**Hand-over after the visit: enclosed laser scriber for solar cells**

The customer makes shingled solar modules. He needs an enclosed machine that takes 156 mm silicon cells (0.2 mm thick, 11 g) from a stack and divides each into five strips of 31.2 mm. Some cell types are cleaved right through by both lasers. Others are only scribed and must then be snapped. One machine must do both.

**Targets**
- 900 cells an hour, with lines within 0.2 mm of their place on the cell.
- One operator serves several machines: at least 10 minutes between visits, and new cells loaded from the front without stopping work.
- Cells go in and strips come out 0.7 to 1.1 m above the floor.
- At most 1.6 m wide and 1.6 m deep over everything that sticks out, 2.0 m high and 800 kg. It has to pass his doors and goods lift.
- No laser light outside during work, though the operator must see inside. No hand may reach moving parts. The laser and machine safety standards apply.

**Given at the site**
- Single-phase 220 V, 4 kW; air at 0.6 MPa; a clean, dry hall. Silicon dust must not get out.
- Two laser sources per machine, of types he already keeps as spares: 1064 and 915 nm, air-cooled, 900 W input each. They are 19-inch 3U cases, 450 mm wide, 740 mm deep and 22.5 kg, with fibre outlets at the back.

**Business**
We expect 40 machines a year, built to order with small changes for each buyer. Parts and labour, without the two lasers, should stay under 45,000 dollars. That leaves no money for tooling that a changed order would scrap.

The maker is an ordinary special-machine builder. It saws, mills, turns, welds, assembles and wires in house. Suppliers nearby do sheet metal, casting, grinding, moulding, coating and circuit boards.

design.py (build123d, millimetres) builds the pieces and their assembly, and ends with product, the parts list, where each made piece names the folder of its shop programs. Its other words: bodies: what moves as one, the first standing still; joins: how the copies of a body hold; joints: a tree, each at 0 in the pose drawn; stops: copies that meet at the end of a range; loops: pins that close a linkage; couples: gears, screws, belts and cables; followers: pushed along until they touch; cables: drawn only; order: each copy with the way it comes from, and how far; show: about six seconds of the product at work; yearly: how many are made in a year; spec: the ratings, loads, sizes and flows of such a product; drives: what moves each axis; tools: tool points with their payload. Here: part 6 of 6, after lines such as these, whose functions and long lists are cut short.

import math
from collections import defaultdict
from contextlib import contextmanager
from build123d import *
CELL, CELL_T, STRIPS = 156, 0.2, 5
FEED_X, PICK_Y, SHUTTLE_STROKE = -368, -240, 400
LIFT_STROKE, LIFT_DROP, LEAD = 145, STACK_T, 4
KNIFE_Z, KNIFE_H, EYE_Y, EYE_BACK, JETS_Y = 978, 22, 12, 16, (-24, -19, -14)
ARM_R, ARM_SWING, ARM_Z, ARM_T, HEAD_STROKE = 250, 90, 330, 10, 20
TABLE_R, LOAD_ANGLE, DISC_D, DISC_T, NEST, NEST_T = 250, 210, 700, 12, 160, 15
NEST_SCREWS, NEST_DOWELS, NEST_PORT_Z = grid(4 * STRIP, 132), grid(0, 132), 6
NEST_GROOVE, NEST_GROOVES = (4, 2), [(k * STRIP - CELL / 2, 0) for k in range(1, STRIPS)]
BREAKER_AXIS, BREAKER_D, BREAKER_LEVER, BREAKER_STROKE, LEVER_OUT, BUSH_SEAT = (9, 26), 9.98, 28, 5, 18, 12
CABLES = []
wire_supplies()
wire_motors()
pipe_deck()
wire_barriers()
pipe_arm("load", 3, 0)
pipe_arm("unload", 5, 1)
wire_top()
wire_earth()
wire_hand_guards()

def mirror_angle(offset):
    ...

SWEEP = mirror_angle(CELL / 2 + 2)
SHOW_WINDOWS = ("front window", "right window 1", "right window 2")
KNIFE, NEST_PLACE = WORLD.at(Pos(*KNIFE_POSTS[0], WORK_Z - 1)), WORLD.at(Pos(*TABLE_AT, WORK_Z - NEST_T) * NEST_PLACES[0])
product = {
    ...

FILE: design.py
    # 220 V 25 A: gland, isolator, breaker with 30 mA trip, filter, fused terminals, all in 3 x 4 mm2. Fuses: 6 A each laser, 4 A extractor, 4 A control and scanner supplies, 10 A drives.
    # 220 V switched, 10 A: two contactors in series feed three servo drives (table 750 W, arms 400 W; an orange motor cable and a grey encoder cable each) and the stepper supply.
    # 48 V 7.5 A: three stepper drivers of 4.2 A, for the feed lift, the output lift and the belt (3 A motors, orange cables).
    # 24 V 10 A: PLC, safety relay, PC, screen, ring light, ejectors and, through a 1 A fuse, the sensor board. The valve island gets its 24 V through the safety relay.
    # +15 / -15 V 3 A: the scan head. The PC powers the camera; its scanner card steers both mirrors and gates both lasers.
    # Earth: plate, floor, deck, frame and roof each have a wire from the earth terminal, and the five upper panels one from the roof. Lower doors, covers and inlet plate each have a strap.
    # The lasers' feeds, the only mains cables above the deck, have an earthed steel braid under their sheath.
    # Sensor board to PLC, two inputs a socket: 1 feed lift home; 2 output lift home, pile barrier; 3 shuttle reeds; 4, 5 stack-top beam; 6 breaker reed, edge sensor; 7, 8 stroke reeds.
    # The belt counts its steps from the edge sensor, and a cell that comes late stops the machine. The output lift sinks while the barrier is dark; at 115 cells the box is full. The spreader runs on time alone.
    # Left buttons (start, halt) go to the PLC; right ones (reset, the lasers' key switch, emergency stop) and the two shuttle buttons to the safety relay, which reports to the PLC.
    # The shuttle runs only while both its buttons are held, pressed within 0.5 s of each other; when either is let go, the relay drops the valves, and the next run needs both pressed anew.
    # Valves: 1 shuttle, 0.35 MPa; 2, 3 air knives, 0.1 MPa; at 0.6 MPa 4 load stroke, 6 unload stroke, 7 spreader, 8 breaker; 5 and unused ports are plugged. At rest heads and breaker are up.
    # The shuttle starts with both chambers empty, so its speed is set on the air going in. A pilot check valve in the unload stroke's lifting line keeps that head up without air.
    # Ejectors: 1, 2 heads; 3 to 6 nests, through the rotary union.
    # The emergency stop, five window switches, four lower door switches and the light curtain feed the safety relay in two channels; no button or mode bridges a window or lower door.
    # At once it opens the lasers' interlocks, drops the valves and has the PLC brake all axes at peak torque (table 0.06 s, arms 0.03 s). After 0.1 s it removes torque by a lead to each servo drive,
    # drops both contactors, and opens the exhaust valve, which vents all cylinders but the unload stroke's lifting side. Vacuum stays on. If the mains fail, the drives short their motors.
    # The curtain is blanked only up to the carriage's top, where the tray guard closes the way. It is muted only while the shuttle runs, with the servo drives' torque off and the lasers locked out.
    # A cable of several cores is drawn as one, and plugs and cable ties are left off
    "cables": CABLES,
    "show": [
        {"move": {"load stroke": HEAD_STROKE}, "seconds": 0.2},
        {"move": {"load stroke": 0}, "seconds": 0.2},
        *[step for k, (x, _) in enumerate(NEST_GROOVES) for step in ({"move": {"mirror x": mirror_angle(x), "mirror y": (-1) ** k * SWEEP}, "seconds": 0.05},
                                                                     {"move": {"mirror y": -(-1) ** k * SWEEP}, "seconds": 0.2})],
        {"move": {"load arm": -ARM_SWING, "unload arm": -ARM_SWING, "feed lift": CELL_T, "mirror x": 0, "mirror y": 0}, "seconds": 0.6},
        {"move": {"load stroke": HEAD_STROKE, "unload stroke": HEAD_STROKE}, "seconds": 0.2},
        {"move": {"load stroke": 0, "unload stroke": 0}, "seconds": 0.2},
        {"move": {"load arm": 0, "unload arm": 0, "table": -90, "spreader": HEAD_STROKE}, "seconds": 0.8},
        {"move": {"unload stroke": HEAD_STROKE}, "seconds": 0.2},
        {"move": {"unload stroke": 0}, "seconds": 0.2},
        {"move": {"spreader": 0, "belt": 130}, "seconds": 0.3},
        {"move": {"breaker rod": BREAKER_STROKE}, "seconds": 0.2},
        {"move": {"breaker rod": 0}, "seconds": 0.2},
        {"move": {"belt": 400, "feed lift": LIFT_DROP - LIFT_STROKE, "output lift": LIFT_DROP - LIFT_STROKE, "table": -180}, "seconds": 1},
        {"move": {"shuttle": SHUTTLE_STROKE}, "seconds": 1.2},
        {"move": dict.fromkeys(SHOW_WINDOWS, 110), "seconds": 0.8},
    ],
    "spec": {"grams": 700000, "volts": 220, "watts": 4000,
             "flows": [{"of": "air", "bar": 1, "in": KNIFE.point((0, -52, 0)), "out": KNIFE.point((8, JETS_Y[1], 0)), "bore": 1},
                       {"of": "air", "bar": 0.6, "in": NEST_PLACE.point((0, 15, NEST_T - 1)), "out": NEST_PLACE.point((NEST / 2 + 12, 0, NEST_PORT_Z)), "bore": 1.5}]},  # this is vacuum, 0.6 bar under the room's air
}
